We inspect power lines and pipelines, and bring instruments to crews far from any road. Battery drones turn back too soon. We need a hydrogen-powered winged multirotor drone that takes off and lands vertically. We will build 60 a year for our own fleet, in a small workshop.

Two people bring it in a van and make it ready at the roadside without tools. What breaks in a rough landing must be changed there as well. It flies in sun and light rain. Our depots fill at 700 bar. A gas leak must be noticed and shut off in flight, and a parked craft must be closed by hand. One person must be able to make the rotors dead from beside the body, out of their reach. Red and green position lights mark its sides.

Our payloads exist already. Each hangs from a slide plate 228 mm wide, 250 mm long and 30 mm high, and takes 50 V, 2 A through a four-pole M8 plug.

| Target | Value |
|---|---|
| Payload | 7 kg, hanging up to 300 mm below its slide |
| Cruise with 5 kg | 1.7 h at 15 m/s, at most 3.4 kW from a 50 V supply |
| Hover with 7 kg | 15 min in a flight |
| Lift in reserve with 7 kg | full thrust at least 1.5 times the weight |
| Mass without payload | 24.5 kg |
| Space with rotors turning | 2.5 x 2.5 m |
| Longest packed piece | 1.6 m |
| Making ready | 5 min, two people |
| Hard landing with 7 kg | three times the weight |
| Air temperature | 0 to 40 °C |
| Cost of airframe parts, without power units, motors and electronics | 8,000 euros each, tooling 40,000 euros in all |

**Design reasoning**

**What the flight asks for**

Cruise needs 3.4 kW x 1.7 h = 5.8 kWh. At 24.5 kg plus 7 kg the craft would take off at 31.5 kg. My parts count comes out heavier, at an estimated 28.3 kg with cables, so I size for 35.3 kg, or 346 N. The other load cases are full thrust on one arm, a landing at three times the weight, and 7 kg on the payload's slide.

**Fitting the lift into 2.5 m**

| Choice | Taken | Rejected | What settles it |
|---|---|---|---|
| Rotors | eight of 710 mm in four coaxial pairs | a ring of eight single rotors | with 50 mm between tips the ring is 2,545 mm wide |
| Cylinder | lengthwise | crosswise | it is 444 mm long, the body 326 mm wide |
| Hover peaks | two batteries, 1.8 kg | a third fuel cell | another 3.2 kg |
| Body | sheet keel under a thin formed skin | load-bearing laminate shell | moulds and lay-up of 120 half shells a year, against the cost aim |
| Arms | carbon tube | aluminium tube | the same section weighs 1.7 times as much |

The pairs cost power, since each lower rotor works in the wash of the upper one. In return there are only four arms to fit by hand. The discs span about 2,190 x 2,235 mm.

The body stands 21° nose up, so that it comes level, with the wings 3° nose up, when the craft leans 21° forward. This puts the front pods 430 mm above the rear ones. The wings lie in the gap between the front and rear discs. At 15 m/s they lift about 138 Pa x 0.20 m² x 0.5 = 14 N, only 4% of the weight. They also carry the position lights.

**Gas, cells and batteries**

A 9 l cylinder at 700 bar holds 349 g. At about 17 Wh/g that is 5.9 kWh. At 350 bar the same gas needs some 14.7 l, a cylinder 230 mm longer at this diameter. An 8 l one at 700 bar would save 40 mm of nose, but with the batteries it would end the cruise after 5.5 kWh / 3.4 kW = 1.6 h.

Two 2 kW modules lie behind the cylinder and balance it. They blow their exhaust into the keel, where foam baffles close off the part below them, and out through the belly.

Hover at 35.3 kg takes 8 x 43.3^1.5 / √(2 x 1.225 x 0.396) = 2.3 kW of ideal power. Rotor, drive and coaxial losses leave about 0.47 of the input, so the bus gives 4.9 kW. The cells hold 4 kW. The batteries add 0.9 kW, and 80% of their 311 Wh lasts about 16 min. With the payload's 100 W and its converter's loss they add some 1.03 kW, and last about 14 min.

Two normally closed solenoid valves shut the gas in flight when one of three hydrogen sensors reports a leak. One sits behind the regulator, where it could not stop a leak at the regulator itself. The other is therefore built into the neck of the cylinder's valve, and leaves the thermal relief device and the filling nipple open to the gas. A handwheel shuts the parked cylinder.

**Eight rotors, no gearing**

Each propeller bolts straight to an outrunner rated at 2.2 N m, and held to 2.8 N m at peak. At about 26 N per N m, hover with 7 kg needs 43.3 / 26 = 1.67 N m. A motor 5 mm lower, with a stack of 10 mm instead of 15, is rated at only 1.6 N m and could burn out in the air. At peak a pod gives 145 N. Two 6801 ball bearings per motor take thrust both ways, as the lower motor hangs inverted.

**Arms that plug in**

At full thrust the front arm carries 145 N x 0.711 m = 103 N m at its socket's mouth. The 50 x 48 tube has 1,850 mm³, so it sees 56 MPa. The spigot of its aluminium coupling, 47.6 x 45.6, sees 62 MPa. The coupling also keeps the raw tube out of the fit: it is turned to 49.94 for a 50 mm bore, 65 mm deep.

Two cast yokes each tie a left and a right socket together, so the bending of opposite arms meets in one piece. A thumb screw clocks each arm and a lever clamps it, while a floating connector joins its cables.

The skids are bonded carbon tubes. Their collars slide onto the arms over rubber strips, which spring and damp the legs. The payload rail's lower edge stands about 440 mm above the ground at its aft end, so a payload 300 mm deep clears by some 160 mm.

**Sixty a year: how the main pieces are made**

| Pieces | Material | Process | What it asks of the shape |
|---|---|---|---|
| Upper shell, belly, wing skins | ASA | vacuum formed, routed | open, tapering shapes |
| Canopy | PC, 1.2 mm | vacuum formed, routed | the same |
| Keel, payload rail, controller deck | aluminium 5052-H32 | laser, brake | one thickness, straight bends |
| Yokes, leg collars | aluminium A356 | investment cast, seats machined | even walls, cored bores |
| Couplings, hub plates | aluminium 6061-T6 | turned | round, with drilled holes |
| Motor mounts, yoke cleats | aluminium 6061-T6 | milled | profiles cut from few sides |
| Pod halves | ASA, 0.9 mm | injection moulded | one shape for all 480 a year |
| Formers, wing frame, laps, ribs, elbows, hatch | PA12 | nylon powder printed | powder must get out |
| Tip lenses | resin | resin printed | open at one end |
| Arms, spars, skid tubes | carbon fibre | bought cut and drilled | stock sizes |

The shells grow more in the sun than the keel. An elastic adhesive therefore joins belly and keel, and the upper shell has 4.5 mm holes for its M3 screws.

**Cables, and making the rotors dead**

Cells and batteries feed one bus of 42 to 50 V. Full thrust takes 11.2 kW, or 267 A at 42 V, for 10 s at most. Each motor has its own fuse and throttle line, and all arm cables run inside the tubes.

All motor current passes a plug on the belly's port side. It lies about 550 mm from the nearest blade tip, goes in last and is pulled first. The payload's socket sits beside it. A 100 W converter on the power board holds that socket at 50 V when the bus sags.

**Order of assembly and service**

1. Fit the keel with its nuts, cleats, front yoke and power board.
2. Bond on the belly and bolt the rear yoke under it.
3. Fit the battery bay, fuel cells, formers and wing frame.
4. Hang the payload rail, strap in the cylinder and test for leaks.
5. Screw on the upper shell.
6. Slide in arms, skids and wings. Fit the canopy, batteries and hatch, then the propellers.

In the field, twelve hand fasteners hold the arms and skids, and two hold the wings. The air filters come out through the canopy's opening, and the batteries are pulled down through a hatch in the tail. A fuel cell needs the upper shell off.

**Check against the brief**

| Target | Verdict |
|---|---|
| 7 kg payload, 300 mm deep | room met; load to be tested |
| 1.7 h cruise with 5 kg | likely just missed while the payload draws its full 100 W, and still to be flown; 349 g x 17 Wh/g and the batteries give 6.2 kWh / 3.5 kW = 1.77 h, but with the payload's 100 W only 6.2 / 3.6 = 1.7 h, which leaves nothing for take-off and landing unless the mass comes down |
| 15 m/s, at most 3.4 kW at 50 V | likely missed: an estimated 3.5 kW at 33.3 kg; to be tested |
| 15 min hover with 7 kg | likely just missed while the payload draws its full 100 W: about 14 min by the working above, or 16 min with the payload off. At 40 °C thinner air takes 4% more power, which leaves some 12 or 13 min; 15 min then needs packs of 1.24 kW x 0.25 h / 0.8 = 390 Wh, and more to carry their added weight; to be tested |
| Thrust 1.5 times the weight | 4 x 145 / 346 = 1.68; to be tested on a thrust stand |
| 24.5 kg | missed: about 28.3 kg |
| 2.5 x 2.5 m | met: about 2,190 x 2,235 mm |
| Packed piece 1.6 m | met: the body, 1,416 mm |
| Ready in 5 min without tools | to be tested |
| Landing damage changed at the roadside | to be tested; skids, arms and wings come off by hand, propellers need a key, so a spare of each arm comes along with its propellers on |
| Red and green lights | met: red to port, green to starboard |
| Landing at three times the weight | to be tested |
| Light rain, 0 to 40 °C | to be tested; the three gas vents on top of the nose are open to the sky and first need a cover that still lets gas out |
| Filling at 700 bar | cylinder and valve are rated for it; whether the nipple fits your depots' nozzle, and the cylinder stays within its limits as the gas warms, isn't shown and must be settled before release |
| Leak noticed and shut off in flight | partly missed: the solenoid valve in the cylinder's neck stops a leak at the regulator and all behind it, but none at the cylinder, its neck, the filling nipple or the thermal relief device; if the leak lies there, the craft must land at once. This stays open: is that enough for you? |
| Parked and rotor shut-offs | provided; to be tested |
| Payload slide and supply | room and supply met: 233.6 mm between the rail's walls for 228, and a converter that gives 50 V, 2 A while the bus sags from 50 toward 42 V; hold not shown: the latch's 6 mm pin needs a hole in the slide's port edge, so do your slides have one, or may they be drilled? |
| Cost | not costed: quotes for parts and tooling must be set against both sums before release; formed skins, stock tubes, one pod shape and printed small parts serve it |

Weak spots that remain:

- **Mass.** The two 2 kW modules alone weigh 6.4 kg. Smaller ones would leave more of the hover to the batteries. Nothing cheap saves the 3.8 kg too many, of which the cylinder's ninth litre takes 0.6 kg: will you take a craft of 28.3 kg that cruises on 3.5 kW?
- **Motor torque.** With 7 kg aboard the centre of mass lies an estimated 12 mm off the rotors' middle, so the motors at the heavier end need about 1.69 N m in hover, of the 2.2 N m they are rated at. One that overheats could burn out in the air, so no craft may be released before that rating is proven at 40 °C on the thrust stand.
- **Rotor efficiency.** If hover took 6 kW, the batteries would last only about 7 min. The thrust stand comes before the first flight with full payload.
- **Leg collars.** Each leg's whole load passes through one in a hard landing, so they get the first drop test.

design.py (build123d, millimetres) builds the pieces and their assembly, and ends with product, the parts list, where each made piece names the folder of its shop programs. Its other words: bodies: what moves as one, the first standing still; joins: how the copies of a body hold; joints: a tree, each at 0 in the pose drawn; holds_by: the pair that keeps a setting, or hand, or load; stops: copies that meet at the end of a range; followers: pushed along until they touch; cables: drawn only; order: each copy with the way it comes from, and how far; show: about six seconds of the product at work; carries: the load of its use; yearly: how many are made in a year; spec: the ratings, loads, sizes and flows of such a product; drives: what moves each axis; tools: tool points with their payload; balances: it walks, flies, swims or balances. Part 1 of 4:

FILE: design.py
"""Hydrogen fuel cell multirotor: four coaxial rotor pods, stub wings and two skids. +y is forward, +x starboard.

Pieces of the fuselage are drawn in its own axes: x across, y from the tip of the tail, z from the chine.
Pieces of an arm have x along the arm; pieces of a wing have x along the span and y ahead of the spar.
"""

import math
from bisect import bisect
from functools import cache

from build123d import *


RIGHT, LEFT = SIDES = (1, -1)
GLUE = 0.1  # bond line
PLAY = 0.2  # on each side of a raw tube in a printed seat
CLEAR = {3: 3.4, 4: 4.5, 5: 5.5}  # clearance holes, ISO 273
INSERT_LENGTH = {3: 5, 4: 6, 5: 7}
CLINCH = {3: (4.2, 6.3, 1.5), 4: (5.4, 7.9, 2)}  # shank, body, height

SLOPE, TAIL_Y, TAIL_Z = 21, -752, 299
LENGTH, BELLY, SKIN = 1416, 116, 0.8
FLAT_FROM, FLAT_TO = 262, 1104  # the flat floor of the belly
HULL = [  # station, half width at the chine, height, depth, half width of the floor
    (0, 0, 0, 0, 0),
    (28, 61, 18, 44, 38),
    (96, 98, 37, 79, 64),
    (190, 120, 61, 104, 86),
    (FLAT_FROM, 132, 81, BELLY, 99),
    (385, 146, 113, BELLY, 107),
    (580, 161, 158, BELLY, 114),
    (785, 163, 196, BELLY, 114),
    (990, 154, 215, BELLY, 108),
    (FLAT_TO, 144, 212, BELLY, 100),
    (1230, 133, 200, 106, 90),
    (1320, 116, 170, 80, 76),
    (1389, 81, 108, 44, 52),
    (LENGTH, 0, 0, 0, 0),
]
CROWN_FLANK, CROWN_TOP, TUMBLEHOME, BILGE = 0.82, 0.7, 0.08, 0.12  # the section's shape, as parts of its sizes
SHELL_FIT, SEAM = 0.15, 0.2  # between the shells and the formers, and between both shells
HATCH_FROM, HATCH_TO, HATCH_REAR, HATCH_FRONT = 736, 1276, 124, 108  # half widths at its ends
HATCH_REAR_R, HATCH_FRONT_R, HATCH_GAP = 95, 60, 0.6
CANOPY = 1.2  # thicker than the shell, as it is handled
CANOPY_STEP = CANOPY - SKIN
TONGUE_WIDTH, TONGUE_LENGTH = 40, 30
SILL, SILL_UNDER, SILL_LEDGE, SILL_JOINT, SENSOR_AT, SENSOR_PAD = 3, 5, 7, 986, 1308, 7
SILL_TRIM = [(1080, 123), (1230, 103)]  # station and height of its blunt lower edge, where the shell is steep
GASKET, GASKET_WIDTH, GASKET_SQUEEZE = 1.5, 5, 0.5
GASKET_SEAT = CANOPY_STEP + GASKET - GASKET_SQUEEZE
LATCH_LENGTH, LATCH_WIDTH, LATCH_HEIGHT, LATCH_NOSE, LATCH_FLOOR = 52, 26, 7, 9, 3
PIVOT_D, PIVOT_LENGTH, PIVOT_RING = 5, 6, 2.5  # the latch's shoulder screw, and the cord of the O-ring under its head
DETENT_AT, DETENT_D, DETENT_LENGTH, DETENT_BALL, DETENT = 9, 4, 10, 3, 0.6  # a ball plunger behind the pivot
INLET_REAR, INLET_FRONT, SLOT = (121, 855), (112, 1055), 12  # air inlets, seen from below, and the width of all slots
OUTLET_AT, OUTLET_LENGTH, OUTLET_PITCH, OUTLET_COUNT = (413, 551, 689), 128, 17, 7
INTAKE_FROM, INTAKE_TO, INTAKE_COUNT = 1135, 1275, 9  # slots like those, under the nose
DRAINS, DRAIN_D, TAIL_DRAIN = [(side * 30, 779) for side in SIDES], 6, 85  # ahead of the duct, and at the lowest point
VENT_AT, VENT_PITCH, VENT_D = 1340, 14, 6  # leaked gas leaves at the highest point
BOSS_GAP = 1  # round the front arms' bosses
SHELL_HOLE = 4.5  # wide, as the shell grows more with heat than the keel
LAP, LAP_BOTTOM, LAP_TOP, LAP_LEAN, LAP_SCREWS = 1.5, -9, 7, 1.6, (110, 490, 1075, 1320)  # strips inside the seam of the shells
LAP_JOINTS, LAP_END, NOSE_LAP_FROM, SHELF_FROM, RECEIVER_AT = (350, 725), 1098, 1200, 1316, 1350
PANEL_AT, PANEL_HOLE_D, PANEL_D, PANEL = (815, -52), 76, 86, 2  # the switch panel in the belly's port side
ARMING_AT, MAIN_SWITCH_AT, PAYLOAD_SOCKET_AT = (10, -3), (-20, 12), (6, 24)  # on the panel, forward and up
POWER_WIDTH, POWER_HEIGHT, POWER_FLANGE, POWER_PITCH, POWER_SCREW = 34, 16, 4, 21, 12.5  # the sockets of arming plug and batteries

# Keel and formers
SHEET, BEND_R = 1, 1.5
KEEL_FROM, KEEL_TO, KEEL_HALF, KEEL_TOP, LIP_EDGE, LIP_SCREW = 268, 1100, 84, -20, 102, 94
KEEL_BOTTOM = -BELLY + SKIN
FLOOR = KEEL_BOTTOM + SHEET
WEB_WINDOWS, WEB_WINDOW_D, WEB_WINDOW_Z = (828, 895, 962), 54, -66
FORMER, FORMER_BAND, FORMER_WALL, FOOT, FOOT_REACH = 8, 11, 1.6, 6, 16
TAIL_FORMER_AT, DECK_FORMER_AT, WING_POST_AT = 277, 712, 908
SHELL_SCREWS = {TAIL_FORMER_AT: 14, DECK_FORMER_AT: 14, WING_POST_AT: 28, **{y: LAP_TOP for y in LAP_SCREWS}}  # station: height
BAY_WALL, BAY_FLANGE, BAY_PLAY, RADIO_AT, DOCK_AT = 1.5, 6, 0.5, 150, 216
TRAY_END, TRAY_GRIP, TRAY_FRONT_Z, TRAY_SKIN, BATTERY_PAD, BATTERY_SQUEEZE = 16, 4.5, -110, 1.2, 4, 1
SADDLE_FROM, SADDLE_TO, SADDLE_BOTTOM, SHOULDER, WALL = 944, 968, -55, 62, 2.5
WING_FRAME_FROM, WING_FRAME_SCREWS = 852, (858, 928)
BULKHEAD_FROM, BULKHEAD_TO, BULKHEAD_TOP, BULKHEAD_R = 880, 886, 34, 86
BULKHEAD_RIM, BULKHEAD_WEB, BULKHEAD_POCKET = 6, 2, 138  # the pocket reaches so far to each side
CLEATS_AT, CLEAT_BOLT_X, CLEAT_PITCH, CLEAT_SCREW_Z = (342, 418), 70, 16, 14
CLEAT_LENGTH, CLEAT_WIDTH, CLEAT_HEIGHT, CLEAT_FOOT, CLEAT_BACK, CLEAT_FILLET, CLEAT_HEEL = 26, 20, 20, 6, 6, 2, 2
HARNESS_HOLE, HARNESS_HOLE_D, HARNESS_D = (98, 408), 22, 10
MAIN_LEAD_X, MAIN_LEAD_Z, MAIN_LEAD_D = 69, -88, 8.5
BAFFLES_AT, BAFFLE = (308, 774), 12
DECK_AT, DECK_LENGTH, DECK, DECK_PITCH = 818, 58, 2, 40
CONTROLLER_X, CONTROLLER_PAD, CONTROLLER_LENGTH = 10, 4, 44
THROTTLE_PORTS, SENSOR_PORTS, PORT_Z, PORT_DEPTH = (-8, 4, 20, 32), (38, -38), 8, 3  # across the flight controller's front and back
BAY_SENSOR_AT, DUCT_SENSOR_AT = (100, 106), (-36, -105)  # on the deck former, across and up; under the front fuel cell, across and forward
BOARD_AT, BOARD_WIDTH, BOARD_LENGTH, BOARD, BOARD_INSET, STANDOFF, TERMINAL = 884, 154, 188, 2, 6, 10, 10
BOARD_HOLES = [(side * (BOARD_WIDTH / 2 - BOARD_INSET), y) for side in SIDES for y in (-68, 30, 88)]
BOARD_PLUGS = {  # the middle of each terminal and socket, and of the sockets of each arm
    "battery plus": (MAIN_LEAD_X, -85), "battery minus": (-MAIN_LEAD_X, -85), "to arming": (-20, -59), "from arming": (-20, -41),
    "cell 1 plus": (54, -58), "cell 2 plus": (54, -43), "cell 1 minus": (54, -24), "cell 2 minus": (39, -24),
    **{f"{end} {name}": (side * 48, y - BOARD_AT) for end, y in zip(("rear", "front"), WEB_WINDOWS[1:]) for name, side in zip(("right", "left"), SIDES)},
    "controller": (8, -24), "controller spare": (25, -24), "valve": (70, -24), "right lamp": (70, -9), "left lamp": (-70, -9), "main switch": (-70, -54), "payload": (-70, -36),
    **{f"throttles {k + 1}": (x, -9) for k, x in enumerate((2, 14, 30, 42))},
}
THROTTLE_PAIRS = [(1, 8), (2, 7), (3, 6), (4, 5)]  # the motors that share a lead from the flight controller stand diagonally, and turn opposite ways
MOTOR_FUSE_X, MOTOR_PITCH, FUSE_PEG_D, BOARD_PLUG_HEIGHT = 28, 12, 2.4, 18
MOTOR_FUSES = [(side * MOTOR_FUSE_X, y - BOARD_AT + way * MOTOR_PITCH / 2) for y in WEB_WINDOWS[:0:-1] for side in SIDES for way in SIDES]  # each holder has a peg
CONVERTER_AT, CONVERTER = 45, (58, 37, 13, 3)  # the payload's, ahead of the board's middle, and its size

# Hydrogen and electric supply
TANK_D, TANK_Z, TANK_FROM, TANK_TO, TANK_DOME, TANK_WALL = 200, 68, 852, 1296, 86, 12
NECK, VALVE_COLLAR, VALVE_FLATS, REGULATOR_D, REGULATOR_LENGTH = 8, 14, 32, 40, 36
VALVE_SPLAY, BONNET, SPINDLE_D, SPINDLE_LIFT, SPINDLE_TO, STEM_D, HANDWHEEL_AT, HANDWHEEL_D = 45, 46, 8, 5, 30, 6, 62, 32  # the shut-off valve, M8 x 1
VALVE_COIL_D, VALVE_COIL_TO = 15, 60  # the solenoid valve that reaches through the neck into the cylinder
PIPE_D, PIPE_WALL, PIPE_LENGTH, PIPE_GRIP, PIPE_HOLE_D = 8, 1, 110, 12, 12  # the relief valves' vent pipes
REGULATOR_VENT, VALVE_VENT = 24, 27  # their seats above the cylinder's axis
PAD, PAD_WRAP, STRAP_WIDTH, STRAP, STRAP_SCREW_X, STRAPS_AT = 3, 100, 20, 1.2, 113, (956, 1118)
CELLS_AT, CELL_Z, CELL_WIDTH, CELL_LENGTH, CELL_HEIGHT, FAN, FAN_HEIGHT = (413, 659), 4, 160, 242, 140, 120, 40
CELL_SCREW_PITCH, CELL_LUG, CELL_STRIP, CELL_STRIP_WIDTH, CELL_STRIP_Z = 208, 4, 4, 10, -30
CELL_GAS, CELL_POWER, CELL_DATA, CELL_PURGE = (-60, 35), (80, 2), (80, 46), 85  # ports
FILTER_WIDTH, FILTER_LENGTH, FILTER, FILTER_WALL, FILTER_BAR, FILTER_PLAY = 128, 134, 5, 2, 4, 0.3
FILTER_EARS, FILTER_EAR, FILTER_SLIDE = (-52, 52), (4, 12, 2), 18  # its frame's ears slide so far under the cell's lips
CATCH_WIDTH, CATCH_AT, CATCH_END, CATCH, CATCH_GRIP = 30, 90, 98, 0.7, 12  # the frame's tongue
BATTERY_AT, BATTERY_WIDTH, BATTERY_LENGTH, BATTERY_HEIGHT, DOCK_NOSE = 186, 50, 120, 70, 10
HANDLE_LENGTH, HANDLE_WIDTH, HANDLE_DEPTH, HANDLE_BAR, HANDLE_PLAY = 48, 6, 22, 4, 1.5  # under each battery

# Payload rail
RAIL_FROM, RAIL_TO, RAIL_HALF, RAIL_DEPTH, RAIL_LIP, RAIL_SHEET, RAIL_BEND_R = 875, 1130, 118, 51, 12, 1.2, 2
RAMP_KNEE, RAMP_LENGTH, RAMP_HALF, RAMP_ANGLE = 866, 102, 110, 7
RAMP_WINDOW = (184, 70, 20)
RAIL_WINDOW, RAIL_STOP = (204, 126, 20), (24, 45)  # in the web; the depths between which each wall's aft end is folded in
RAIL_LOCK_AT, RAIL_LOCK_DEPTH = (RAIL_FROM + RAIL_TO) / 2, 37  # a spring plunger in the port wall latches the payload
PLUNGER_HOLE_D, PLUNGER_KNURL, PLUNGER_PIN_D, PLUNGER_BODY, PLUNGER_STROKE = 8, 0.09, 6, 14, 8
DAMPER_D, DAMPER_HEIGHT, DAMPER_X, DAMPERS_AT = 20, 15, 70, (925, 1080)
DAMPERS = [(side * DAMPER_X, y) for side in SIDES for y in DAMPERS_AT]
RAIL_BAR, RAIL_BAR_WALL, RAIL_BAR_HALF = 12, 1, 113

# Arms: where the axes meet, sweep, rise, and along the arm the socket's floor, the leg and the pod; the leg's roll; the station of the yoke's web, and its wall; the swing of the clamp's lever
FRONT = dict(y=204, z=722, sweep=38, rise=1, socket=160, leg=384, pod=936, roll=-14.3, web=1118, wall=2.5, lever=45)
REAR = dict(y=-293, z=262, sweep=-35, rise=3.5, socket=130, leg=222, pod=778, roll=36, web=368, wall=2, lever=10)
ARMS = [(FRONT, RIGHT), (FRONT, LEFT), (REAR, RIGHT), (REAR, LEFT)]
ARM_D, ARM_WALL, ARM_PAST = 50, 1, 20  # roll-wrapped carbon tube 50 x 48
SOCKET_DEPTH, SOCKET_D, SOCKET_LEAD_IN, BOSS_D, LOCK_AT, LOCK_SEAT, LOCK_FLAT = 65, 50, 0.6, 55, 50, 27, 6
BAND_D, BAND_FROM, BAND_TO = 58, 112, 146  # the thicker part of a front socket, measured across the fuselage
CORE_D, CORE_FLAT, CARRIER_RIM, CORE_WIDE_D, CORE_WIDE_FROM = 48, 22, 5, 51, 10  # the cored way behind a socket, which widens past the carrier
CLAMP_AT, CLAMP_OUT, CLAMP_EAR, CLAMP_HALF, CLAMP_SLIT, CLAMP_SAW_D, CLAMP_SAW_AT = 58, 34, 40, 8, 2, 80, (55, 50)
LEVER_LENGTH, LEVER_HUB_D, LEVER_HUB, LEVER_RISE = 40, 13, 24, 15  # of the clamp's screw
COUPLING_FIT, COUPLING_LENGTH, COUPLING_BORE, COUPLING_BAND, COUPLING_BAND_BORE = 0.06, 66, 47.8, 10, 38
COUPLING_SPIGOT, COUPLING_SPIGOT_BORE, ARM_PIN_AT, ARM_PIN_D, ARM_PIN_LENGTH = 52, 45.6, 92, 3, 6
PLUG_WIDTH, PLUG_HEIGHT, PLUG_LENGTH, PLUG_NOSE, PLUG_AT, PLUG_FLOAT, PLUG_FLANGE, CARRIER = 24, 16, 16, 8, 20, 0.5, 2, 1.5
STUB_FULLNESS = 0.85
STUB = [  # the rear arm's flare: along the arm, aft and fore edge, bottom, top
    (0, -112, -2, 26, 130), (30, -106, 20, 13, 130), (60, -96, 40, -4, 128), (100, -74, 56, -28, 122),
    (135, -52, 52, -34, 110), (160, -38, 39, -32, 78), (180, -31, 31, -31, 41), (195, -30, 30, -30, 30),
]
FAIRING_FROM, FAIRING_TO, FAIRING, FAIRING_GAP = 36, 180, 1, 0.4  # from the middle of the belly, and along the arm

# Yokes
# The fillets of their inside corners are left out
YOKE_WEB, YOKE_FLANGE = 2, (17, 22)  # the flanges stand so far before the web, and beyond it
FRONT_YOKE = [(91, -102), (125, -14), (125, 20), (120, 50)]  # its starboard corners, from below
REAR_YOKE = [(24, -158), (98, -193), (124, -170), (121, -136), (84, -117.5)]
FRONT_YOKE_HOLES, REAR_YOKE_HOLES = [(0, -69, 40), (48, -62, 34)], [(0, -138, 20)]  # x, z and size
CHEEK_FROM, CHEEK_TOP, CHEEK, CHEEK_GUSSET, CHEEK_WINDOW, CHEEK_WINDOW_D = 1036, 3, 2, 6, (1067, -64), 46
CHEEK_SCREWS = [(y, z) for y in (1044, 1090) for z in (-36, -92)]
STRAP_LUG, YOKE_BAR, YOKE_BAR_END, YOKE_RIB, YOKE_RIB_WALL = 14, 11, 7, 26, 2

# Skids
SKID_D, SKID_WALL, LEG_LEAN = 35, 1, 4.5  # roll-wrapped carbon tube 35 x 33
ELBOW_D, ELBOW_R, ELBOW_SOCKET = 41, 55, 35
ELBOW_BORE, ELBOW_LEAD_IN = 34, 0.6
COLLAR_D, COLLAR_LENGTH, COLLAR_NECK, COLLAR_NECK_D, COLLAR_SPIGOT = 64, 52, 42, 42, 45
COLLAR_DROP, COLLAR_FILLET = 1.5, 1  # the ring lies so far below the arm, and so thickens toward its neck
SPIGOT_R, SPIGOT_BORE, SPIGOT_TIP, LEG_PIN_AT, LEG_PIN_D = 8, 27.5, 1.6, 22, 3  # the radius at the spigot's root, its bore there and the wall at its tip
EAR_SCREW, EAR, EAR_WIDTH, EAR_BACK, SLIT, COLLAR_BAND, COLLAR_CUT = 44, 9, 11, 60, 4, 15, 1.5  # the clamping band between two saw cuts
LINER, LINER_WIDTH, LINER_WRAP, LINER_AT, LINER_PLAY = 3, 12, 348, 19, 0.3  # rubber strips in a collar; the arm slides freely through those in its closed ends

# Pods
POD_D, POD_END_D, POD_HEIGHT, POD_WALL, POD_MOUTH, POD_CROWN = 160, 118, 188, 0.9, 92, 9
NECK_D, NECK_LENGTH, NECK_BLEND = 53.5, 142, 64
POD_SLOT_WIDTH, POD_SLOT_FROM, POD_SCREW_HEAD = 8, 66, 78.8
MOUNT_WIDTH, MOUNT_HALF, MOUNT_HEIGHT, MOUNT_GAP, MOUNT_EAR, MOUNT_PAD = 30, 55, 78, 0.5, 7.5, 4
MOUNT_PAD_HALF, MOUNT_FOOT, MOUNT_WALL, MOUNT_SADDLE, MOUNT_R, MOUNT_BOSS, MOUNT_TAP = 20, 41, 1.2, 1.5, 4.5, 31, 8
MOUNT_EAR_BACK, MOUNT_WING, MOUNT_WING_TOP, MOUNT_WINDOW_D, PIN_BOSS_D, ESC_BOSS_D = 5, 2, 66, 18, 9, 6
CLAMP_SCREW_Y, POD_SCREW_X, POD_SCREW_Z, PIN_D, PIN_LENGTH = 49, 10, 4, 4, 8
ESC_SCREW_Y, ESC_Z, ESC_FLANGE, ESC_DEPTH = 30, 48, 2, 16
MOTOR_D, MOTOR_HEIGHT, MOTOR_STACK, MOTOR_CIRCLE, MOTOR_SLOTS, MOTOR_POLES, BEARINGS_AT = 87, 37, 15, 30, 24, 28, (3, 22)

# Propellers
PROPELLER_D, HUB_D, HUB_HEIGHT, HUB_CIRCLE, HUB_BORE, HUB_PLATE = 710, 36, 8, 23, 10, 2.5
BLADE = [  # radius, chord, thickness, pitch angle, rise
    (14, 17, 5.5, 0, 0), (35, 25, 7, 11, 0.5), (65, 48, 7, 24, 3), (100, 63, 6.5, 22, 4), (150, 56, 5, 15, 3),
    (220, 45, 4, 11, 2), (290, 34, 3, 9, 2), (335, 23, 2.4, 8, 2), (PROPELLER_D / 2, 8, 1.4, 8, 2),
]
BLADE_ANGLES = (-38, -64, 6, 0)
UPPER_HANDS = (1, -1, -1, 1)  # 1 turns anticlockwise seen from above; the lower rotor turns the other way

SPAR_AT, WING_Z, INCIDENCE, DIHEDRAL = 875, 11.5, 3, 1.6
WING_ROOT, WING_TIP, WING_END, WING_SKIN, WING_SEAM = 172, 730, 765, 0.9, 0.18
ROOT_CHORD, TIP_CHORD = (-134, 98), (-93, 23)  # trailing and leading edge
WING_BACK, WING_BELLY, TRAILING_EDGE = 0.122, -0.037, 0.6  # heights, the first two as parts of the chord, the last in mm
SPAR_D, SPAR_WALL, SPAR_Z, SPAR_FROM, MID_RIB_AT, RIB = 20, 1, 8, 97, 450, 10
SPAR_LOCK_X, SPAR_LOCK_SEAT, SPAR_LOCK_D, WING_PIN_Y, WING_PIN_Z, WING_PIN_FROM = 110, 19.5, 5.5, 80, 5, 136
JACK_D, JACK_LENGTH, JACK_NOSE, SPAR_BUSH = 10, 12, 9, 8  # the lamp's 5.5 x 2.1 barrel plug and its socket
LAMP_LENGTH, LAMP_WIDTH, LAMP_BOARD, LAMP_Y, LAMP_Z, LAMP_WIRE_Y, LENS_LAP = 60, 9, 1, -20, 4.5, -3, 5

BODY = Location((0, TAIL_Y, TAIL_Z), (SLOPE, 0, 0))
ABOVE_SEAM, SUNK = Pos(0, 0, SEAM), Pos(0, 0, -SKIN - SHELL_FIT)
BAY_HALF = BATTERY_WIDTH + 3 * BAY_PLAY
BAY_FROM, BAY_TO = (BATTERY_AT + way * (BATTERY_LENGTH / 2 + BAY_PLAY) for way in (-1, 1))
BATTERY_Z = -WALL - POWER_FLANGE - BATTERY_HEIGHT
TRAY_Z = BATTERY_Z - BATTERY_PAD + BATTERY_SQUEEZE
TRAY_SCREWS = [Pos(0, BAY_FROM - TRAY_END / 2, TRAY_Z), Pos(0, BAY_TO + TRAY_END / 2, TRAY_FRONT_Z)]
DOCKS = [Pos(side * (BATTERY_WIDTH / 2 + BAY_PLAY), DOCK_AT, -WALL) for side in SIDES]
REGULATOR_AT, VALVE_AT = TANK_FROM - NECK - VALVE_COLLAR - REGULATOR_LENGTH + 13, TANK_FROM - NECK - VALVE_COLLAR / 2
VENT_PIPES = [Pos(0, station, TANK_Z + seat) for station, seat in ((REGULATOR_AT, REGULATOR_VENT), (VALVE_AT, VALVE_VENT))]
SPAR_LENGTH = MID_RIB_AT + RIB - SPAR_FROM
LEG = Rot(0, LEG_LEAN + 180, 0)
RAIL = Pos(0, 0, -BELLY - DAMPER_HEIGHT)
RAIL_LOCK = Pos(-RAIL_HALF, RAIL_LOCK_AT, -RAIL_LOCK_DEPTH) * Rot(0, -90, 0)


# ---------------------------------------------------------------- places

def facing(at, way):
    """A place at a point whose z axis points the given way."""
    return Plane(origin=at, z_dir=way).location


def point(place, *at):
    return (place * Pos(*at)).position


def direction(place, *way):
    return point(place, *way) - place.position


def arm_place(arm, side):
    return Pos(0, arm["y"], arm["z"]) * Rot(0, 0, 90 - side * (90 - arm["sweep"])) * Rot(0, -arm["rise"], 0)


def socket_place(arm, side):
    """The floor of an arm's socket."""
    return arm_place(arm, side) * Pos(arm["socket"], 0, 0)


def boss_place(arm):
    """The starboard one in the fuselage's axes, rolled so that the yoke's pattern parts in its xz plane."""
    place = BODY.inverse() * socket_place(arm, RIGHT)
    along = direction(place, 1, 0, 0)
    return Plane(origin=place.position, x_dir=along, z_dir=along.cross(Vector(0, 1, 0))).location


def collar_place(arm, side):
    return arm_place(arm, side) * Pos(arm["leg"], 0, 0) * Rot(side * arm["roll"], 0, 0)


def pod_place(arm, side):
    return arm_place(arm, side) * Pos(arm["pod"], 0, 0)


def wing_place(side):
    return Pos(0, SPAR_AT, WING_Z) * Rot(0, -side * DIHEDRAL, 0) * Rot(INCIDENCE, 0, 0)


def spar_place(side):
    """z runs outward along a wing's spar."""
    return wing_place(side) * Pos(0, 0, SPAR_Z) * Rot(0, side * 90, 0)


def spar_lock_place(side):
    return wing_place(side) * Pos(side * SPAR_LOCK_X, 0, SPAR_Z + SPAR_LOCK_SEAT)


def skin_place(at, way):
    """Where a line from inside comes out of the upper shell; z is square to the skin."""
    hit, normal = max((ABOVE_SEAM * hull(crown)).find_intersection_points(Axis(at, way)), key=lambda found: found[0].dot(Vector(way)))
    return facing(hit, normal if normal.dot(Vector(way)) > 0 else -normal)


@cache
def shell_screw_place(station, side):
    return skin_place((0, station, SHELL_SCREWS[station]), (side, 0, 0))


@cache
def spine_place(station):
    """On the top of the upper shell, with y forward."""
    place = skin_place((0, station, 1), (0, 0, 1))
    normal = direction(place, 0, 0, 1)
    return Location((0, station, place.position.Z), (math.degrees(math.atan2(-normal.Y, normal.Z)), 0, 0))


def pipe_holes():
    """Where the vent pipes pass the canopy."""
    return [spine_place(pipe.position.Y) for pipe in VENT_PIPES]


def valve_port(splay):
    """On the cylinder valve: z runs out along a port that leans so far from upright to starboard."""
    return Pos(0, 0, -VALVE_COLLAR / 2) * Rot(0, 0, splay) * Rot(90, 0, 0)


def lever_place(arm, side):
    """The seat of a socket's clamping screw, with x along its lever."""
    seat = boss_place(arm) * Pos(CLAMP_AT, CLAMP_OUT, -CLAMP_HALF) * Rot(0, 0, -arm["lever"])
    return Plane(*((side * v.X, v.Y, v.Z) for v in (seat.position, direction(seat, 0, 1, 0), direction(seat, 0, 0, -1)))).location


@cache
def panel_place():
    """On the belly's port side, with x aft and y up the slope."""
    hit, normal = min(hull(bilge).find_intersection_points(Axis((0, *PANEL_AT), (-1, 0, 0))), key=lambda found: found[0].X)
    outward = normal if normal.X < 0 else -normal
    return Plane(origin=hit, x_dir=Vector(0, 0, 1).cross(outward), z_dir=outward).location


def on_panel(at):
    return panel_place() * Pos(-at[0], at[1], PANEL)


def leg_place(arm, side):
    """The end of a skid in its collar; z runs down the leg, and x along the pin."""
    return collar_place(arm, side) * LEG * Pos(0, 0, COLLAR_NECK)


def circle_of(diameter, count=4):
    return [(diameter / 2 * math.cos(a), diameter / 2 * math.sin(a)) for a in (2 * math.pi * (k + 0.5) / count for k in range(count))]


# ---------------------------------------------------------------- shared shapes

def rod(place, diameter, start, end):
    """A cylinder along the z axis of a place."""
    return Solid.make_cylinder(diameter / 2, end - start, Plane(place).offset(start))


def block(xs, ys, zs):
    return Solid.make_box(abs(xs[1] - xs[0]), abs(ys[1] - ys[0]), abs(zs[1] - zs[0]), Plane((min(xs), min(ys), min(zs))))


def turned(profile, place=Location()):
    """A profile of (radius, height) revolved about the z axis of a place."""
    return Solid.revolve(Face(Wire.make_polygon([(r, 0, z) for r, z in profile])), 360, Axis.Z).moved(place)


def insert_hole(place, thread):
    return rod(place, thread + 1, -INSERT_LENGTH[thread] - 2, 1)


def tapped_hole(place, thread, pitch, depth):
    """A blind thread, with the tap drill's hole running on beneath it."""
    return rod(place, thread, -depth, 1) + rod(place, thread - pitch, -depth - 3.5 * pitch, 0)


def across(station):
    """The plane across the fuselage at a station; its normal points aft."""
    return Plane.XZ.offset(-station)


ALONG_X = Rot(0, 90, 0)
LEG_PIN = Pos(-SKID_D / 2, 0, LEG_PIN_AT) * ALONG_X


def slopes_of(rows):
    """At each row, the slopes of smooth curves through the rows that never overshoot them."""
    spans = [b[0] - a[0] for a, b in zip(rows, rows[1:])]
    rates = [[(v - u) / h for u, v in zip(a[1:], b[1:])] for a, b, h in zip(rows, rows[1:], spans)]
    between = [[3 * (g + h) / ((2 * h + g) / p + (h + 2 * g) / q) if p * q > 0 else 0 for p, q in zip(a, b)] for a, b, g, h in zip(rates, rates[1:], spans, spans[1:])]
    return [rates[0], *between, rates[-1]]


def faired(rows, x):
    """The values at x on those curves."""
    slopes, k = slopes_of(rows), min(max(bisect([r[0] for r in rows], x) - 1, 0), len(rows) - 2)
    h = rows[k + 1][0] - rows[k][0]
    t = (x - rows[k][0]) / h
    return [(1 + 2 * t) * (1 - t) ** 2 * a + t * (1 - t) ** 2 * h * p + t * t * (3 - 2 * t) * b + t * t * (t - 1) * h * q
            for a, b, p, q in zip(rows[k][1:], rows[k + 1][1:], slopes[k], slopes[k + 1])]


def spans_of(rows, slopes):
    """Four control rows for each span of those curves."""
    handle = lambda k, reach: (rows[k][0] + reach, *(size + reach * slope for size, slope in zip(rows[k][1:], slopes[k])))
    return [[a, handle(k, (b[0] - a[0]) / 3), handle(k + 1, (a[0] - b[0]) / 3), b] for k, (a, b) in enumerate(zip(rows, rows[1:]))]


def patches(section, spans):
    """A section lofted through the spans: one face for each span and each of its curves. Level faces are true planes."""
    faces = []
    for span in spans:
        for net in zip(*(section(*row) for row in span)):
            patch = Face.make_bezier_surface([list(curve) for curve in net])
            faces.append(Face(patch.outer_wire()) if len({z for curve in net for _, _, z in curve}) == 1 else patch)
    return faces


def lofted(section, rows):
    """The solid through rows of sizes, with flat ends."""
    ends = [Face(Wire([Edge.make_bezier(*curve) for curve in section(*row)])) for row in (rows[0], rows[-1])]
    return Solid(Shell(patches(section, spans_of(rows, slopes_of(rows))) + ends)).fix()


def lines(*points):
    return [Edge.make_line(a, b) for a, b in zip(points, points[1:])]


def crown(y, half, height, depth, floor):
    """The section above the chine: the control points of one arch."""
    right = [(half, 0), (half - TUMBLEHOME * height, CROWN_FLANK * height), (CROWN_TOP * half, (1.6 - CROWN_FLANK / 2) * height)]
    return [[(x, y, z) for x, z in right + [(-x, z) for x, z in right[::-1]]]]


def bilge(y, half, height, depth, floor):
    """The section below the chine: sloping sides, round corners and a flat floor."""
    corner = [(floor + BILGE * (half - floor), y, (BILGE - 1) * depth), (floor, y, -depth), ((1 - BILGE) * floor, y, -depth)]
    right = [[(half, y, 0), corner[0]], corner]
    left = [[(-x, y, z) for x, y, z in curve[::-1]] for curve in right[::-1]]
    return [*right, [corner[-1], left[0][0]], *left]


def lining(*row):
    return crown(*row) + [curve[::-1] for curve in bilge(*row)[::-1]]


def hull_rows(inset):
    """The rows of the hull, inset from its skin."""
    rows = [(inset, 0, 0, 0, 0)]
    for (y, half, height, depth, floor), slopes in zip(HULL[1:-1], slopes_of(HULL)[1:]):
        side, up, down, edge = (inset * math.hypot(1, slope) for slope in slopes)
        lean = (half - floor) / depth
        rows.append((y, half - side * math.hypot(1, lean / 2), height - up, depth - down, floor - edge * math.hypot(1, lean) + down * lean))
    return [*rows, (LENGTH - inset, 0, 0, 0, 0)]


def hull_spans(inset):
    """The hull's control rows; both tips are round."""
    spans = spans_of(hull_rows(inset), slopes_of(HULL))
    for k, way in ((0, 1), (-1, -1)):
        tip, _, handle, row = spans[k][::way]
        handle = [2 * h - r for h, r in zip(handle, row)]
        spans[k] = [tip, (tip[0], *(size / 2 for size in handle[1:])), handle, row][::way]
    return spans


def hull_row(station, inset=0):
    return station, *faired(hull_rows(inset), station)


@cache
def hull_faces(section, inset):
    return patches(section, hull_spans(inset))


def chine(inset):
    """The rim of a half hull."""
    return Wire([Edge.make_bezier(*((side * row[1], row[0], 0) for row in span)) for span in hull_spans(inset) for side in SIDES])


@cache
def hull(section, inset=0):
    """The solid inside one kind of section."""
    faces = hull_faces(section, inset)
    return Solid(Shell(faces if section is lining else [*faces, Face(chine(inset))])).clean()


@cache
def hull_skin(section, wall=SKIN):
    return Solid(Shell([*hull_faces(section, 0), *hull_faces(section, wall), Face(chine(0), [chine(wall)])])).clean()


def room(inset=SHELL_FIT):
    """What the formers may fill."""
    return ABOVE_SEAM * hull(lining, SKIN + inset)


def lap_relief(start, end):
    """What a former leaves free for the laps, so that it passes them from above."""
    return block((-200, 200), (start, end), (KEEL_TOP - 1, LAP_TOP + 2 * PLAY)) - hull(lining, SKIN + GLUE + LAP + LAP_LEAN)


def opening(station, band):
    """The face inside a former's band, above its feet."""
    arch = Edge.make_bezier(*crown(*hull_row(station, SKIN + band))[0])
    feet = [(side * (abs((arch @ 0).X) - 9), station, KEEL_TOP + FOOT) for side in (LEFT, RIGHT)]
    return Face(Wire([arch, *lines(arch @ 1, *feet, arch @ 0)]))


def hatch_outline(gap=0):
    """The hatch seen from above, smaller by a gap."""
    right = [(HATCH_REAR - gap, HATCH_FROM + gap), (HATCH_FRONT - gap, HATCH_TO - gap)]
    with BuildSketch() as outline:
        Polygon(*right, *((-x, y) for x, y in right[::-1]), align=None)
        fillet(outline.vertices().group_by(Axis.Y)[0], HATCH_REAR_R - gap)
        fillet(outline.vertices().group_by(Axis.Y)[-1], max(HATCH_FRONT_R - gap, 10))
    return outline.sketch


def boss_notches(side):
    """The axes of the cuts round a front arm's boss: its own, and a lower one that lets the upper shell come down over it."""
    place = BODY.inverse() * socket_place(FRONT, side)
    axis = direction(place, 1, 0, 0)
    boss = Plane(origin=place.position, x_dir=Vector(0, 0, 1).cross(axis), z_dir=axis).location
    return [boss, boss * Pos(0, -BAND_D / 4, 0)]


def foil_point(span, rise, u):
    """A point of the wing's inner surface, u squared of the chord behind the leading edge; NACA four-digit thickness."""
    tail, nose = (a + (b - a) * (span - WING_ROOT) / (WING_TIP - WING_ROOT) for a, b in zip(ROOT_CHORD, TIP_CHORD))
    height = rise * (nose - tail) * (2.969 * u - 1.26 * u**2 - 3.516 * u**4 + 2.843 * u**6 - 1.036 * u**8)
    return Vector(span, nose - (nose - tail) * u * u, height + math.copysign(TRAILING_EDGE, rise) * u * u)


def foil(span, rise, grow=0):
    """The edges from leading to trailing edge, above or below the chord; grow lays them outward."""
    outward = lambda u: (foil_point(span, rise, u + 1e-4) - foil_point(span, rise, u - 1e-4)).cross(Vector(rise, 0, 0)).normalized()
    points = [foil_point(span, rise, k / 12) + outward(k / 12) * grow for k in range(13)]
    points[-1] -= Vector(0, 0.3 * grow, 0)
    return [Edge.make_spline(points, parameters=list(range(13))), Edge.make_line(points[-1], (span, foil_point(span, rise, 1).Y - grow - 0.1, 0))]


def wing_section(span, grow, thickness=1):
    return Wire(foil(span, WING_BACK * thickness, grow) + foil(span, WING_BELLY * thickness, grow))


def wing_slice(start, end, grow=0):
    return Solid.make_loft([wing_section(span, grow) for span in (start, end)], ruled=True)


def rib_pocket(start, end):
    """The room inside a rib's flange."""
    sections = []
    for span in (start, end):
        top, bottom = ([foil_point(span, rise, u) - Vector(0, 0, math.copysign(1.6, rise)) for u in (0.2, 0.3, 0.42, 0.55, 0.7, 0.86)] for rise in (WING_BACK, WING_BELLY))
        sections.append(Wire([Edge.make_spline(top), *lines(top[-1], bottom[-1]), Edge.make_spline(bottom[::-1]), *lines(bottom[0], top[0])]))
    return Solid.make_loft(sections, ruled=True)


def skid_corners(side):
    """The ends and corners of a skid's centre line, from its rear collar to its front one."""
    legs = []
    for arm in (REAR, FRONT):
        top, down = leg_place(arm, side).position, direction(leg_place(arm, side), 0, 0, 1)
        legs.append([top, top + down * ((ELBOW_D / 2 - top.Z) / down.Z)])
    return legs[0] + legs[1][::-1]


def skid_ways(side):
    """The directions of a skid's rear strut, runner and front strut."""
    corners = skid_corners(side)
    return [(b - a).normalized() for a, b in zip(corners, corners[1:])]


def elbow_angle(k):
    """The bend between tube k of a skid and the next."""
    before, after = skid_ways(RIGHT)[k:k + 2]
    return before.get_angle(after)


def elbow_setback(k):
    """From the corner to the floor of each socket; nothing at a collar."""
    return ELBOW_R * math.tan(math.radians(elbow_angle(k) / 2)) if k in (0, 1) else 0


def elbow_place(k, side):
    """The floor of an elbow's aft socket; z runs into the bend, which turns toward x."""
    before, after = skid_ways(side)[k:k + 2]
    return Plane(origin=skid_corners(side)[k + 1] - before * elbow_setback(k), x_dir=before.cross(after).cross(before), z_dir=before).location


def skid_tube_length(k):
    start, end = skid_corners(RIGHT)[k:k + 2]
    return (end - start).length - elbow_setback(k - 1) - elbow_setback(k)


def runner_place(side):
    return elbow_place(1, side) * Pos(0, 0, -skid_tube_length(1))


# ---------------------------------------------------------------- fuselage

def make_upper_shell():
    with BuildPart() as shell:
        add(ABOVE_SEAM * hull_skin(crown))
        extrude(Pos(0, 0, TANK_Z) * hatch_outline(), 200, mode=Mode.SUBTRACT)
        for place in boss_notches(RIGHT) + boss_notches(LEFT):
            add(rod(place, BAND_D + 2 * BOSS_GAP, -15, SOCKET_DEPTH), mode=Mode.SUBTRACT)
        add([rod(place, d, -6, 6) for place, d in shell_holes()], mode=Mode.SUBTRACT)
    return shell.part


def shell_holes():
    """Places and sizes of the upper shell's holes: screws, spars, wing pins, latch and vents."""
    holes = [(shell_screw_place(station, side), SHELL_HOLE) for station in SHELL_SCREWS for side in SIDES]
    for side in SIDES:
        for y, z, d in ((0, SPAR_Z, SPAR_D + 1), (WING_PIN_Y, WING_PIN_Z, 7)):
            way = direction(wing_place(side), side, 0, 0)
            holes.append((facing(skin_place(point(wing_place(side), 0, y, z), way).position, way), d))
    vents = [(skin_place((k * VENT_PITCH, VENT_AT, 1), (0, 0, 1)), VENT_D) for k in (-1, 0, 1)]
    latch = [(spine_place(DECK_FORMER_AT), PIVOT_D + 0.5), (spine_place(DECK_FORMER_AT) * Pos(0, -DETENT_AT, 0), DETENT_D + 1)]
    return [*holes, *latch, *vents]


def belly_holes():
    """x, y and size of the round holes in the belly's floor: dampers, drains and the rear harnesses."""
    return [*((x, y, CLEAR[4]) for x, y in DAMPERS), *((x, y, DRAIN_D) for x, y in [*DRAINS, (0, TAIL_DRAIN)]),
            *((side * HARNESS_HOLE[0], HARNESS_HOLE[1], HARNESS_HOLE_D) for side in SIDES)]


def tray_outline(gap=0):
    """The battery hatch seen from below, smaller by a gap."""
    with BuildSketch() as outline:
        with Locations((0, BATTERY_AT)):
            RectangleRounded(2 * (BAY_HALF - gap), BAY_TO - BAY_FROM + 2 * (TRAY_END - gap), SLOT / 2 + 1 - gap)
    return outline.sketch


def inlet_outlines():
    with BuildSketch() as inlets:
        middle = [(a + b) / 2 for a, b in zip(INLET_REAR, INLET_FRONT)]
        SlotCenterPoint(middle, INLET_FRONT, SLOT)
        mirror(about=Plane.YZ)
    return inlets.sketch


def slot_row(count, station):
    return [((k - (count - 1) / 2) * OUTLET_PITCH, station) for k in range(count)]


def make_belly():
    with BuildPart() as belly:
        add(hull_skin(bilge))
        with BuildSketch(Plane.XY.offset(-BELLY - 1)):
            add([inlet_outlines(), tray_outline()])
            with Locations([at for station in OUTLET_AT for at in slot_row(OUTLET_COUNT, station)]):
                SlotOverall(OUTLET_LENGTH, SLOT, rotation=90)
            with Locations(slot_row(INTAKE_COUNT, (INTAKE_FROM + INTAKE_TO) / 2)):
                SlotOverall(INTAKE_TO - INTAKE_FROM, SLOT, rotation=90)
            with Locations([(side * CLEAT_BOLT_X, sum(CLEATS_AT) / 2) for side in SIDES]):  # the rear yoke's bars
                SlotCenterToCenter(CLEATS_AT[1] - CLEATS_AT[0] + 2 * YOKE_BAR_END, SLOT, rotation=90)
            for x, y, d in belly_holes():
                with Locations((x, y)):
                    Circle(d / 2)
        extrude(amount=BELLY / 2, mode=Mode.SUBTRACT)
        add([rod(boss_notches(side)[0], BAND_D + 2 * BOSS_GAP, -15, SOCKET_DEPTH) for side in SIDES], mode=Mode.SUBTRACT)
        add(rod(panel_place(), PANEL_HOLE_D, -6, 6), mode=Mode.SUBTRACT)
    return belly.part


def seam_lap(start, end, sides=SIDES):
    """Bonded inside the belly's rim; the upper shell comes down over it and is screwed to its bosses."""
    across_from, across_to = -200 * (LEFT in sides), 200 * (RIGHT in sides)
    screws = [shell_screw_place(station, side) for station in LAP_SCREWS if start < station < end for side in sides]
    with BuildPart() as lap:
        add(block((across_from, across_to), (start, end), (LAP_BOTTOM, LAP_TOP)))
        add(hull(lining, SKIN + GLUE + LAP), mode=Mode.SUBTRACT)
        add([rod(place, 9, -SKIN - 8, 0) for place in screws])
        if end == LENGTH:  # the shelf of the satellite receiver
            add([block((-32, 32), (SHELF_FROM, LENGTH), (LAP_BOTTOM, LAP_BOTTOM + LAP)), block((-200, 200), (SHELF_FROM - 4, SHELF_FROM + 1), (LAP_BOTTOM, LAP_BOTTOM + 4))])
        add(hull(lining, SKIN + GLUE), mode=Mode.INTERSECT)
        add([insert_hole(place * SUNK, 3) for place in screws], mode=Mode.SUBTRACT)
    return lap.part


def make_tail_lap():
    return seam_lap(0, LAP_JOINTS[0] - PLAY)


def make_rear_lap(side):
    return seam_lap(LAP_JOINTS[0] + PLAY, LAP_JOINTS[1] - PLAY, [side])


def make_front_lap(side):
    return seam_lap(LAP_JOINTS[1] + PLAY, LAP_END, [side])


def make_nose_lap():
    return seam_lap(NOSE_LAP_FROM, LENGTH)


def power_socket_cuts(place, wall):
    """The hole of a power socket in a wall above its flange, and those of its two screws."""
    return [block((-POWER_WIDTH / 2 - PLAY, POWER_WIDTH / 2 + PLAY), (-POWER_HEIGHT / 2 - PLAY, POWER_HEIGHT / 2 + PLAY), (0, wall)).moved(place),
            *(rod(place * Pos(0, way * POWER_SCREW, 0), CLEAR[3], 0, wall) for way in SIDES)]


def make_switch_panel():
    """Bonded in the belly's side; it carries the arming socket, the main switch and the payload's socket."""
    place, spigot = panel_place(), PANEL_HOLE_D / 2 - PLAY
    with BuildPart() as panel:
        add(turned([(0, -2), (PANEL_D / 2, -2), (PANEL_D / 2, PANEL - 1), (PANEL_D / 2 - 1, PANEL), (0, PANEL)], place))
        add(hull(bilge, -GLUE), mode=Mode.SUBTRACT)
        add(rod(place, 2 * spigot, -SKIN - 2, 1))
        add(turned([(0, -SKIN - 2), (spigot - 1, -SKIN - 2), (spigot - 2, 0), (0, 0)], place), mode=Mode.SUBTRACT)
        add([*power_socket_cuts(on_panel(ARMING_AT) * Pos(0, 0, -PANEL), PANEL), rod(on_panel(MAIN_SWITCH_AT), 6.4, -PANEL, 0), rod(on_panel(PAYLOAD_SOCKET_AT), 8.4, -PANEL, 0)], mode=Mode.SUBTRACT)
    return panel.part


def make_canopy():
    with BuildPart() as canopy:
        add(ABOVE_SEAM * hull_skin(crown, CANOPY))
        extrude(Pos(0, 0, TANK_Z) * hatch_outline(HATCH_GAP), 200, mode=Mode.INTERSECT)
        add([rod(place, PIPE_HOLE_D, -6, 6) for place in pipe_holes()], mode=Mode.SUBTRACT)
    return canopy.part


def make_canopy_tongue():
    """Bonded under the canopy's front edge; it hooks under the nose."""
    with BuildPart() as tongue:
        with BuildSketch(Plane(spine_place(HATCH_TO))):
            with Locations((0, -TONGUE_LENGTH / 6)):
                RectangleRounded(TONGUE_WIDTH, TONGUE_LENGTH, 6)
        extrude(amount=-CANOPY - 4.5)
        add(room(), mode=Mode.INTERSECT)
        add(block((-TONGUE_WIDTH, TONGUE_WIDTH), (HATCH_TO - TONGUE_LENGTH, HATCH_TO), (TANK_Z, 300)) - room(CANOPY_STEP + SHELL_FIT), mode=Mode.SUBTRACT)
    return tongue.part

def hatch_band(outer, inner):
    """What lies above a band along the hatch's edge, between two gaps from it; the canopy's tongue interrupts it."""
    with BuildPart() as band:
        with BuildSketch(Plane.XY.offset(TANK_Z)):
            add(hatch_outline(outer))
            add(hatch_outline(inner), mode=Mode.SUBTRACT)
            with Locations((0, HATCH_TO)):
                Rectangle(TONGUE_WIDTH + 2, TONGUE_LENGTH, mode=Mode.SUBTRACT)
        extrude(amount=200)
    return band.part


def hatch_sill(start, end, *more):
    """Bonded under the hatch's edge; its ledge lies lower, for the canopy's gasket."""
    with BuildPart() as sill:
        add([hatch_band(-SILL_UNDER, SILL_LEDGE) & block((-200, 200), (start, end), (0, 300)), *more])
        add(room(GLUE), mode=Mode.INTERSECT)
        add(room(SILL), mode=Mode.SUBTRACT)
        add(hatch_band(0, SILL_LEDGE + 1) - room(GASKET_SEAT), mode=Mode.SUBTRACT)
    return sill.part


def make_rear_sill():
    return hatch_sill(0, SILL_JOINT - PLAY)


def sensor_place():
    return spine_place(SENSOR_AT) * Pos(0, 0, -SENSOR_PAD) * Rot(180, 0, 0)


def make_front_sill():
    """A bridge passes ahead of the canopy's tongue, and carries the hydrogen sensor under the nose's highest part."""
    bridge = block((-TONGUE_WIDTH, TONGUE_WIDTH), (HATCH_TO + 1, SENSOR_AT), (TANK_Z, 300)) - block((-TONGUE_WIDTH / 2 - 1, TONGUE_WIDTH / 2 + 1), (0, HATCH_TO + TONGUE_LENGTH / 2), (0, 300))
    with BuildPart() as sill:
        add(hatch_sill(SILL_JOINT + PLAY, LENGTH, bridge))
        add(block((-16, 16), (-10, 10), (-SENSOR_PAD, 0)).moved(sensor_place()) & room(1))
        with BuildSketch(Plane.YZ):
            Polygon((SILL_TRIM[0][0], 0), (LENGTH, 0), (LENGTH, SILL_TRIM[-1][1]), *SILL_TRIM[::-1], align=None)
        extrude(amount=200, both=True, mode=Mode.SUBTRACT)
    return sill.part


def make_canopy_gasket():
    """Drawn at its free thickness, into the canopy that squeezes it."""
    with BuildPart() as gasket:
        add(hatch_band(2 * HATCH_GAP, 2 * HATCH_GAP + GASKET_WIDTH))
        add(room(GASKET_SEAT - GASKET), mode=Mode.INTERSECT)
        add(room(GASKET_SEAT), mode=Mode.SUBTRACT)
    return gasket.part


def make_canopy_latch():
    """A turn button whose nose holds the canopy's rear edge down; the detent's ball drops into its dimple when it is shut."""
    with BuildPart() as latch:
        with BuildSketch():
            with Locations((0, LATCH_NOSE)):
                Ellipse(LATCH_WIDTH / 2, LATCH_LENGTH / 2)
        with BuildSketch(Plane.XY.offset(LATCH_HEIGHT)):
            with Locations((0, LATCH_NOSE)):
                Ellipse(LATCH_WIDTH / 2 - 3, LATCH_LENGTH / 2 - 3)
        loft()
        with Locations((0, 0, LATCH_HEIGHT)):
            CounterBoreHole(PIVOT_D / 2 + PLAY, PIVOT_D / 2 + PIVOT_RING + 0.7, LATCH_HEIGHT - LATCH_FLOOR)
        dimple = DETENT + DETENT_BALL / 2 * (math.sqrt(2) - 1)
        add(turned([(0, 0), (dimple, 0), (0, dimple)], Pos(0, -DETENT_AT, 0)), mode=Mode.SUBTRACT)
    return latch.part


def lip_screws():
    """Stations of the screws in the keel's lips: those of the formers, of the controller deck and of the fuel cells."""
    beside = FORMER / 2 + FOOT_REACH / 2
    return ([TAIL_FORMER_AT + beside, DECK_FORMER_AT - beside, *WING_FRAME_SCREWS], [DECK_AT + way * DECK_PITCH / 2 for way in SIDES],
            [y + way * CELL_SCREW_PITCH / 2 for y in CELLS_AT for way in SIDES])


def cleat_screws():
    return [(y + way * CLEAT_PITCH / 2, FLOOR + CLEAT_SCREW_Z) for y in CLEATS_AT for way in SIDES]


def keel_floor_cuts():
    with BuildSketch() as cuts:
        with Locations([(0, y) for y in OUTLET_AT]):
            RectangleRounded(OUTLET_COUNT * OUTLET_PITCH, OUTLET_LENGTH + 4, 8)
        with Locations((0, BOARD_AT - 32)):
            RectangleRounded(104, 96, 20)
        with Locations((0, sum(DAMPERS_AT) / 2)):
            RectangleRounded(104, 116, 20)
        with Locations([(side * CLEAT_BOLT_X, y) for side in SIDES for y in CLEATS_AT]):
            Circle(CLEAR[5] / 2)
        with Locations(DRAINS):
            Circle(DRAIN_D / 2)
        with Locations(DAMPERS):
            Circle(CLINCH[4][0] / 2)
        with Locations([(x, BOARD_AT + y) for x, y in BOARD_HOLES]):
            Circle(CLINCH[3][0] / 2)
    return cuts.sketch


def keel_web_holes():
    return [(y, z, CLEAR[4]) for y, z in cleat_screws() + CHEEK_SCREWS] + [(y, WEB_WINDOW_Z, WEB_WINDOW_D) for y in WEB_WINDOWS]


def bent_section(corners, thickness, radius):
    """The section of a bent sheet from its middle line."""
    with BuildSketch() as section:
        with BuildLine():
            FilletPolyline(*corners, radius=radius + thickness / 2)
        trace(line_width=thickness)
    return section.sketch


def make_keel():
    """A lipped channel from the rear yoke to the front one; under the fuel cells it is their exhaust duct."""
    web, top, bottom = KEEL_HALF - SHEET / 2, KEEL_TOP - SHEET / 2, KEEL_BOTTOM + SHEET / 2
    with BuildPart() as keel:
        section = bent_section([(-LIP_EDGE, top), (-web, top), (-web, bottom), (web, bottom), (web, top), (LIP_EDGE, top)], SHEET, BEND_R)
        extrude(across(KEEL_FROM) * section, KEEL_TO - KEEL_FROM, dir=(0, 1, 0))
        extrude(Pos(0, 0, KEEL_BOTTOM) * keel_floor_cuts(), SHEET, mode=Mode.SUBTRACT)
        with BuildSketch(Plane.YZ):
            for y, z, d in keel_web_holes():
                with Locations((y, z)):
                    Circle(d / 2)
        extrude(amount=KEEL_HALF, both=True, mode=Mode.SUBTRACT)
        with BuildSketch(Plane.XY.offset(KEEL_TOP)):
            with Locations([(side * LIP_SCREW, y) for screws in lip_screws() for y in screws for side in SIDES]):
                Circle(CLINCH[3][0] / 2)
        extrude(amount=-SHEET, mode=Mode.SUBTRACT)
    return keel.part


def cleat_section():
    """x from the web inward, y up from the floor; the heel clears the keel's bend."""
    with BuildSketch() as section:
        Polygon((0, 0), (CLEAT_WIDTH, 0), (CLEAT_WIDTH, CLEAT_FOOT), (CLEAT_BACK, CLEAT_FOOT), (CLEAT_BACK, CLEAT_HEIGHT), (0, CLEAT_HEIGHT), align=None)
        chamfer(section.vertices().sort_by_distance((0, 0))[0], CLEAT_HEEL)
        fillet(section.vertices().sort_by_distance((CLEAT_BACK, CLEAT_FOOT))[0], CLEAT_FILLET)
    return section.sketch


CLEAT_BOLT = KEEL_HALF - SHEET - CLEAT_BOLT_X


def make_yoke_cleat():
    """Takes a bolt of the rear yoke into the keel's web."""
    with BuildPart() as cleat:
        extrude(Plane.XZ * cleat_section(), CLEAT_LENGTH / 2, both=True)
        add(rod(Pos(CLEAT_BOLT, 0, 0), CLEAR[5], 0, CLEAT_HEIGHT), mode=Mode.SUBTRACT)
        add([rod(Pos(0, way * CLEAT_PITCH / 2, CLEAT_SCREW_Z) * ALONG_X, 4, 0, CLEAT_WIDTH) for way in SIDES], mode=Mode.SUBTRACT)
    return cleat.part


def former_arch(station):
    """A band under the upper shell, down to the keel's lips."""
    with BuildPart() as arch:
        add(block((-200, 200), (station - FORMER / 2, station + FORMER / 2), (KEEL_TOP, 250)))
        add(room(), mode=Mode.INTERSECT)
        extrude(opening(station, FORMER_BAND), FORMER, both=True, mode=Mode.SUBTRACT)
        add([block((-KEEL_HALF - 2, KEEL_HALF + 2), (station - FORMER, station + FORMER), (KEEL_TOP, 0)), lap_relief(station - FORMER, station + FORMER)], mode=Mode.SUBTRACT)
    return arch.part


def arch_groove(station):
    """Hollows an arch to a channel, from the front, between its screws and its top."""
    with BuildPart() as groove:
        add([block((side * FORMER_BAND, side * 200), (station - FORMER / 2 + WALL, station + FORMER), (SHELL_SCREWS[station] + FORMER, 250)) for side in SIDES])
        add(room(SHELL_FIT + FORMER_WALL), mode=Mode.INTERSECT)
        extrude(opening(station, FORMER_BAND - FORMER_WALL), 2 * FORMER, both=True, mode=Mode.SUBTRACT)
    return groove.part


def former_feet(start, end):
    return [block((side * (KEEL_HALF + 2), side * (LIP_EDGE + 4)), (start, end), (KEEL_TOP, KEEL_TOP + FOOT)) for side in SIDES]


def former_holes(station, feet):
    inserts = [insert_hole(shell_screw_place(station, side) * SUNK, 3) for side in SIDES]
    return inserts + [rod(Pos(side * LIP_SCREW, y, KEEL_TOP), CLEAR[3], 0, FOOT) for side in SIDES for y in feet]


def battery_bay():
    """A box that is open below, bonded round the belly's hatch; a sill at each end takes a screw of the tray."""
    half, (aft, fore) = BAY_HALF + BAY_WALL, (screw.position for screw in TRAY_SCREWS)
    with BuildPart() as bay:
        add(block((-half - BAY_FLANGE, half + BAY_FLANGE), (BAY_FROM - TRAY_END - BAY_FLANGE, KEEL_FROM - 1), (-BELLY, -BELLY / 2)))
        add(hull(lining, SKIN + WALL), mode=Mode.SUBTRACT)
        add(block((-half, half), (BAY_FROM - WALL, BAY_TO + WALL), (-BELLY, 0)))
        add([block((-half, half), (at.Y - TRAY_END / 2 - BAY_WALL, at.Y + TRAY_END / 2 + BAY_WALL), (-BELLY, at.Z + WALL)) for at in (aft, fore)])
        add([rod(screw, 13, 0, 20) for screw in TRAY_SCREWS])
        add(hull(lining, SKIN + GLUE), mode=Mode.INTERSECT)
        add(block((-BAY_HALF, BAY_HALF), (BAY_FROM, BAY_TO), (-BELLY, -WALL)), mode=Mode.SUBTRACT)
        add([block((-BAY_HALF, BAY_HALF), (at.Y - TRAY_END / 2, at.Y + TRAY_END / 2), (-BELLY, at.Z)) for at in (aft, fore)], mode=Mode.SUBTRACT)
        with BuildSketch(Plane.YZ):
            with Locations((BATTERY_AT, BATTERY_Z / 2 - 4)):
                RectangleRounded(BATTERY_LENGTH - 24, BATTERY_HEIGHT - 18, 12)
        extrude(amount=half, both=True, mode=Mode.SUBTRACT)
        with BuildSketch(across(BATTERY_AT)):
            with Locations([(dock.position.X, BATTERY_Z / 2) for dock in DOCKS]):
                RectangleRounded(BATTERY_WIDTH - 16, BATTERY_HEIGHT - 18, 8)
        extrude(amount=BATTERY_LENGTH / 2 + 2 * WALL, both=True, mode=Mode.SUBTRACT)
        add([*(cut for dock in DOCKS for cut in power_socket_cuts(dock, WALL)), *(insert_hole(screw * Rot(180, 0, 0), 5) for screw in TRAY_SCREWS)], mode=Mode.SUBTRACT)
    return bay.part


def make_tail_former():
    """Holds the upper shell behind the fuel cells, and carries the battery bay."""
    aft, high = TAIL_FORMER_AT - FORMER / 2, (KEEL_TOP, KEEL_TOP + 2 * FOOT)
    with BuildPart() as former:
        add([former_arch(TAIL_FORMER_AT), battery_bay()])
        add(former_feet(TAIL_FORMER_AT, TAIL_FORMER_AT + FORMER / 2 + FOOT_REACH))
        add(block((-LIP_EDGE, LIP_EDGE), (aft, aft + WALL), high))
        add([block((side * BAY_HALF, side * (BAY_HALF + BAY_WALL)), (BAY_TO, aft + WALL), (KEEL_TOP, 0)) for side in SIDES])
        add([arch_groove(TAIL_FORMER_AT), *former_holes(TAIL_FORMER_AT, lip_screws()[0][:1])], mode=Mode.SUBTRACT)
    return former.part


def make_deck_former():
    """Arches over the front fuel cell; it carries the latch and its detent, and on a plate the gas bay's hydrogen sensor."""
    latch, (x, z), aft = spine_place(DECK_FORMER_AT), BAY_SENSOR_AT, DECK_FORMER_AT - FORMER / 2
    with BuildPart() as former:
        add(block((-8, 8), (-DETENT_AT - 5, 7), (-DETENT_LENGTH - 2, 0)).moved(latch))
        add(block((x - 18, 200), (aft, aft + WALL), (z - 12, 200)))
        add(room(), mode=Mode.INTERSECT)
        add(former_arch(DECK_FORMER_AT))
        add(former_feet(DECK_FORMER_AT - FORMER / 2 - FOOT_REACH, DECK_FORMER_AT))
        add([arch_groove(DECK_FORMER_AT), *former_holes(DECK_FORMER_AT, lip_screws()[0][1:2])], mode=Mode.SUBTRACT)
        add([insert_hole(latch * SUNK, 4), rod(latch * Pos(0, -DETENT_AT, 0), DETENT_D + 2 * GLUE, -DETENT_LENGTH, 0)], mode=Mode.SUBTRACT)
    return former.part
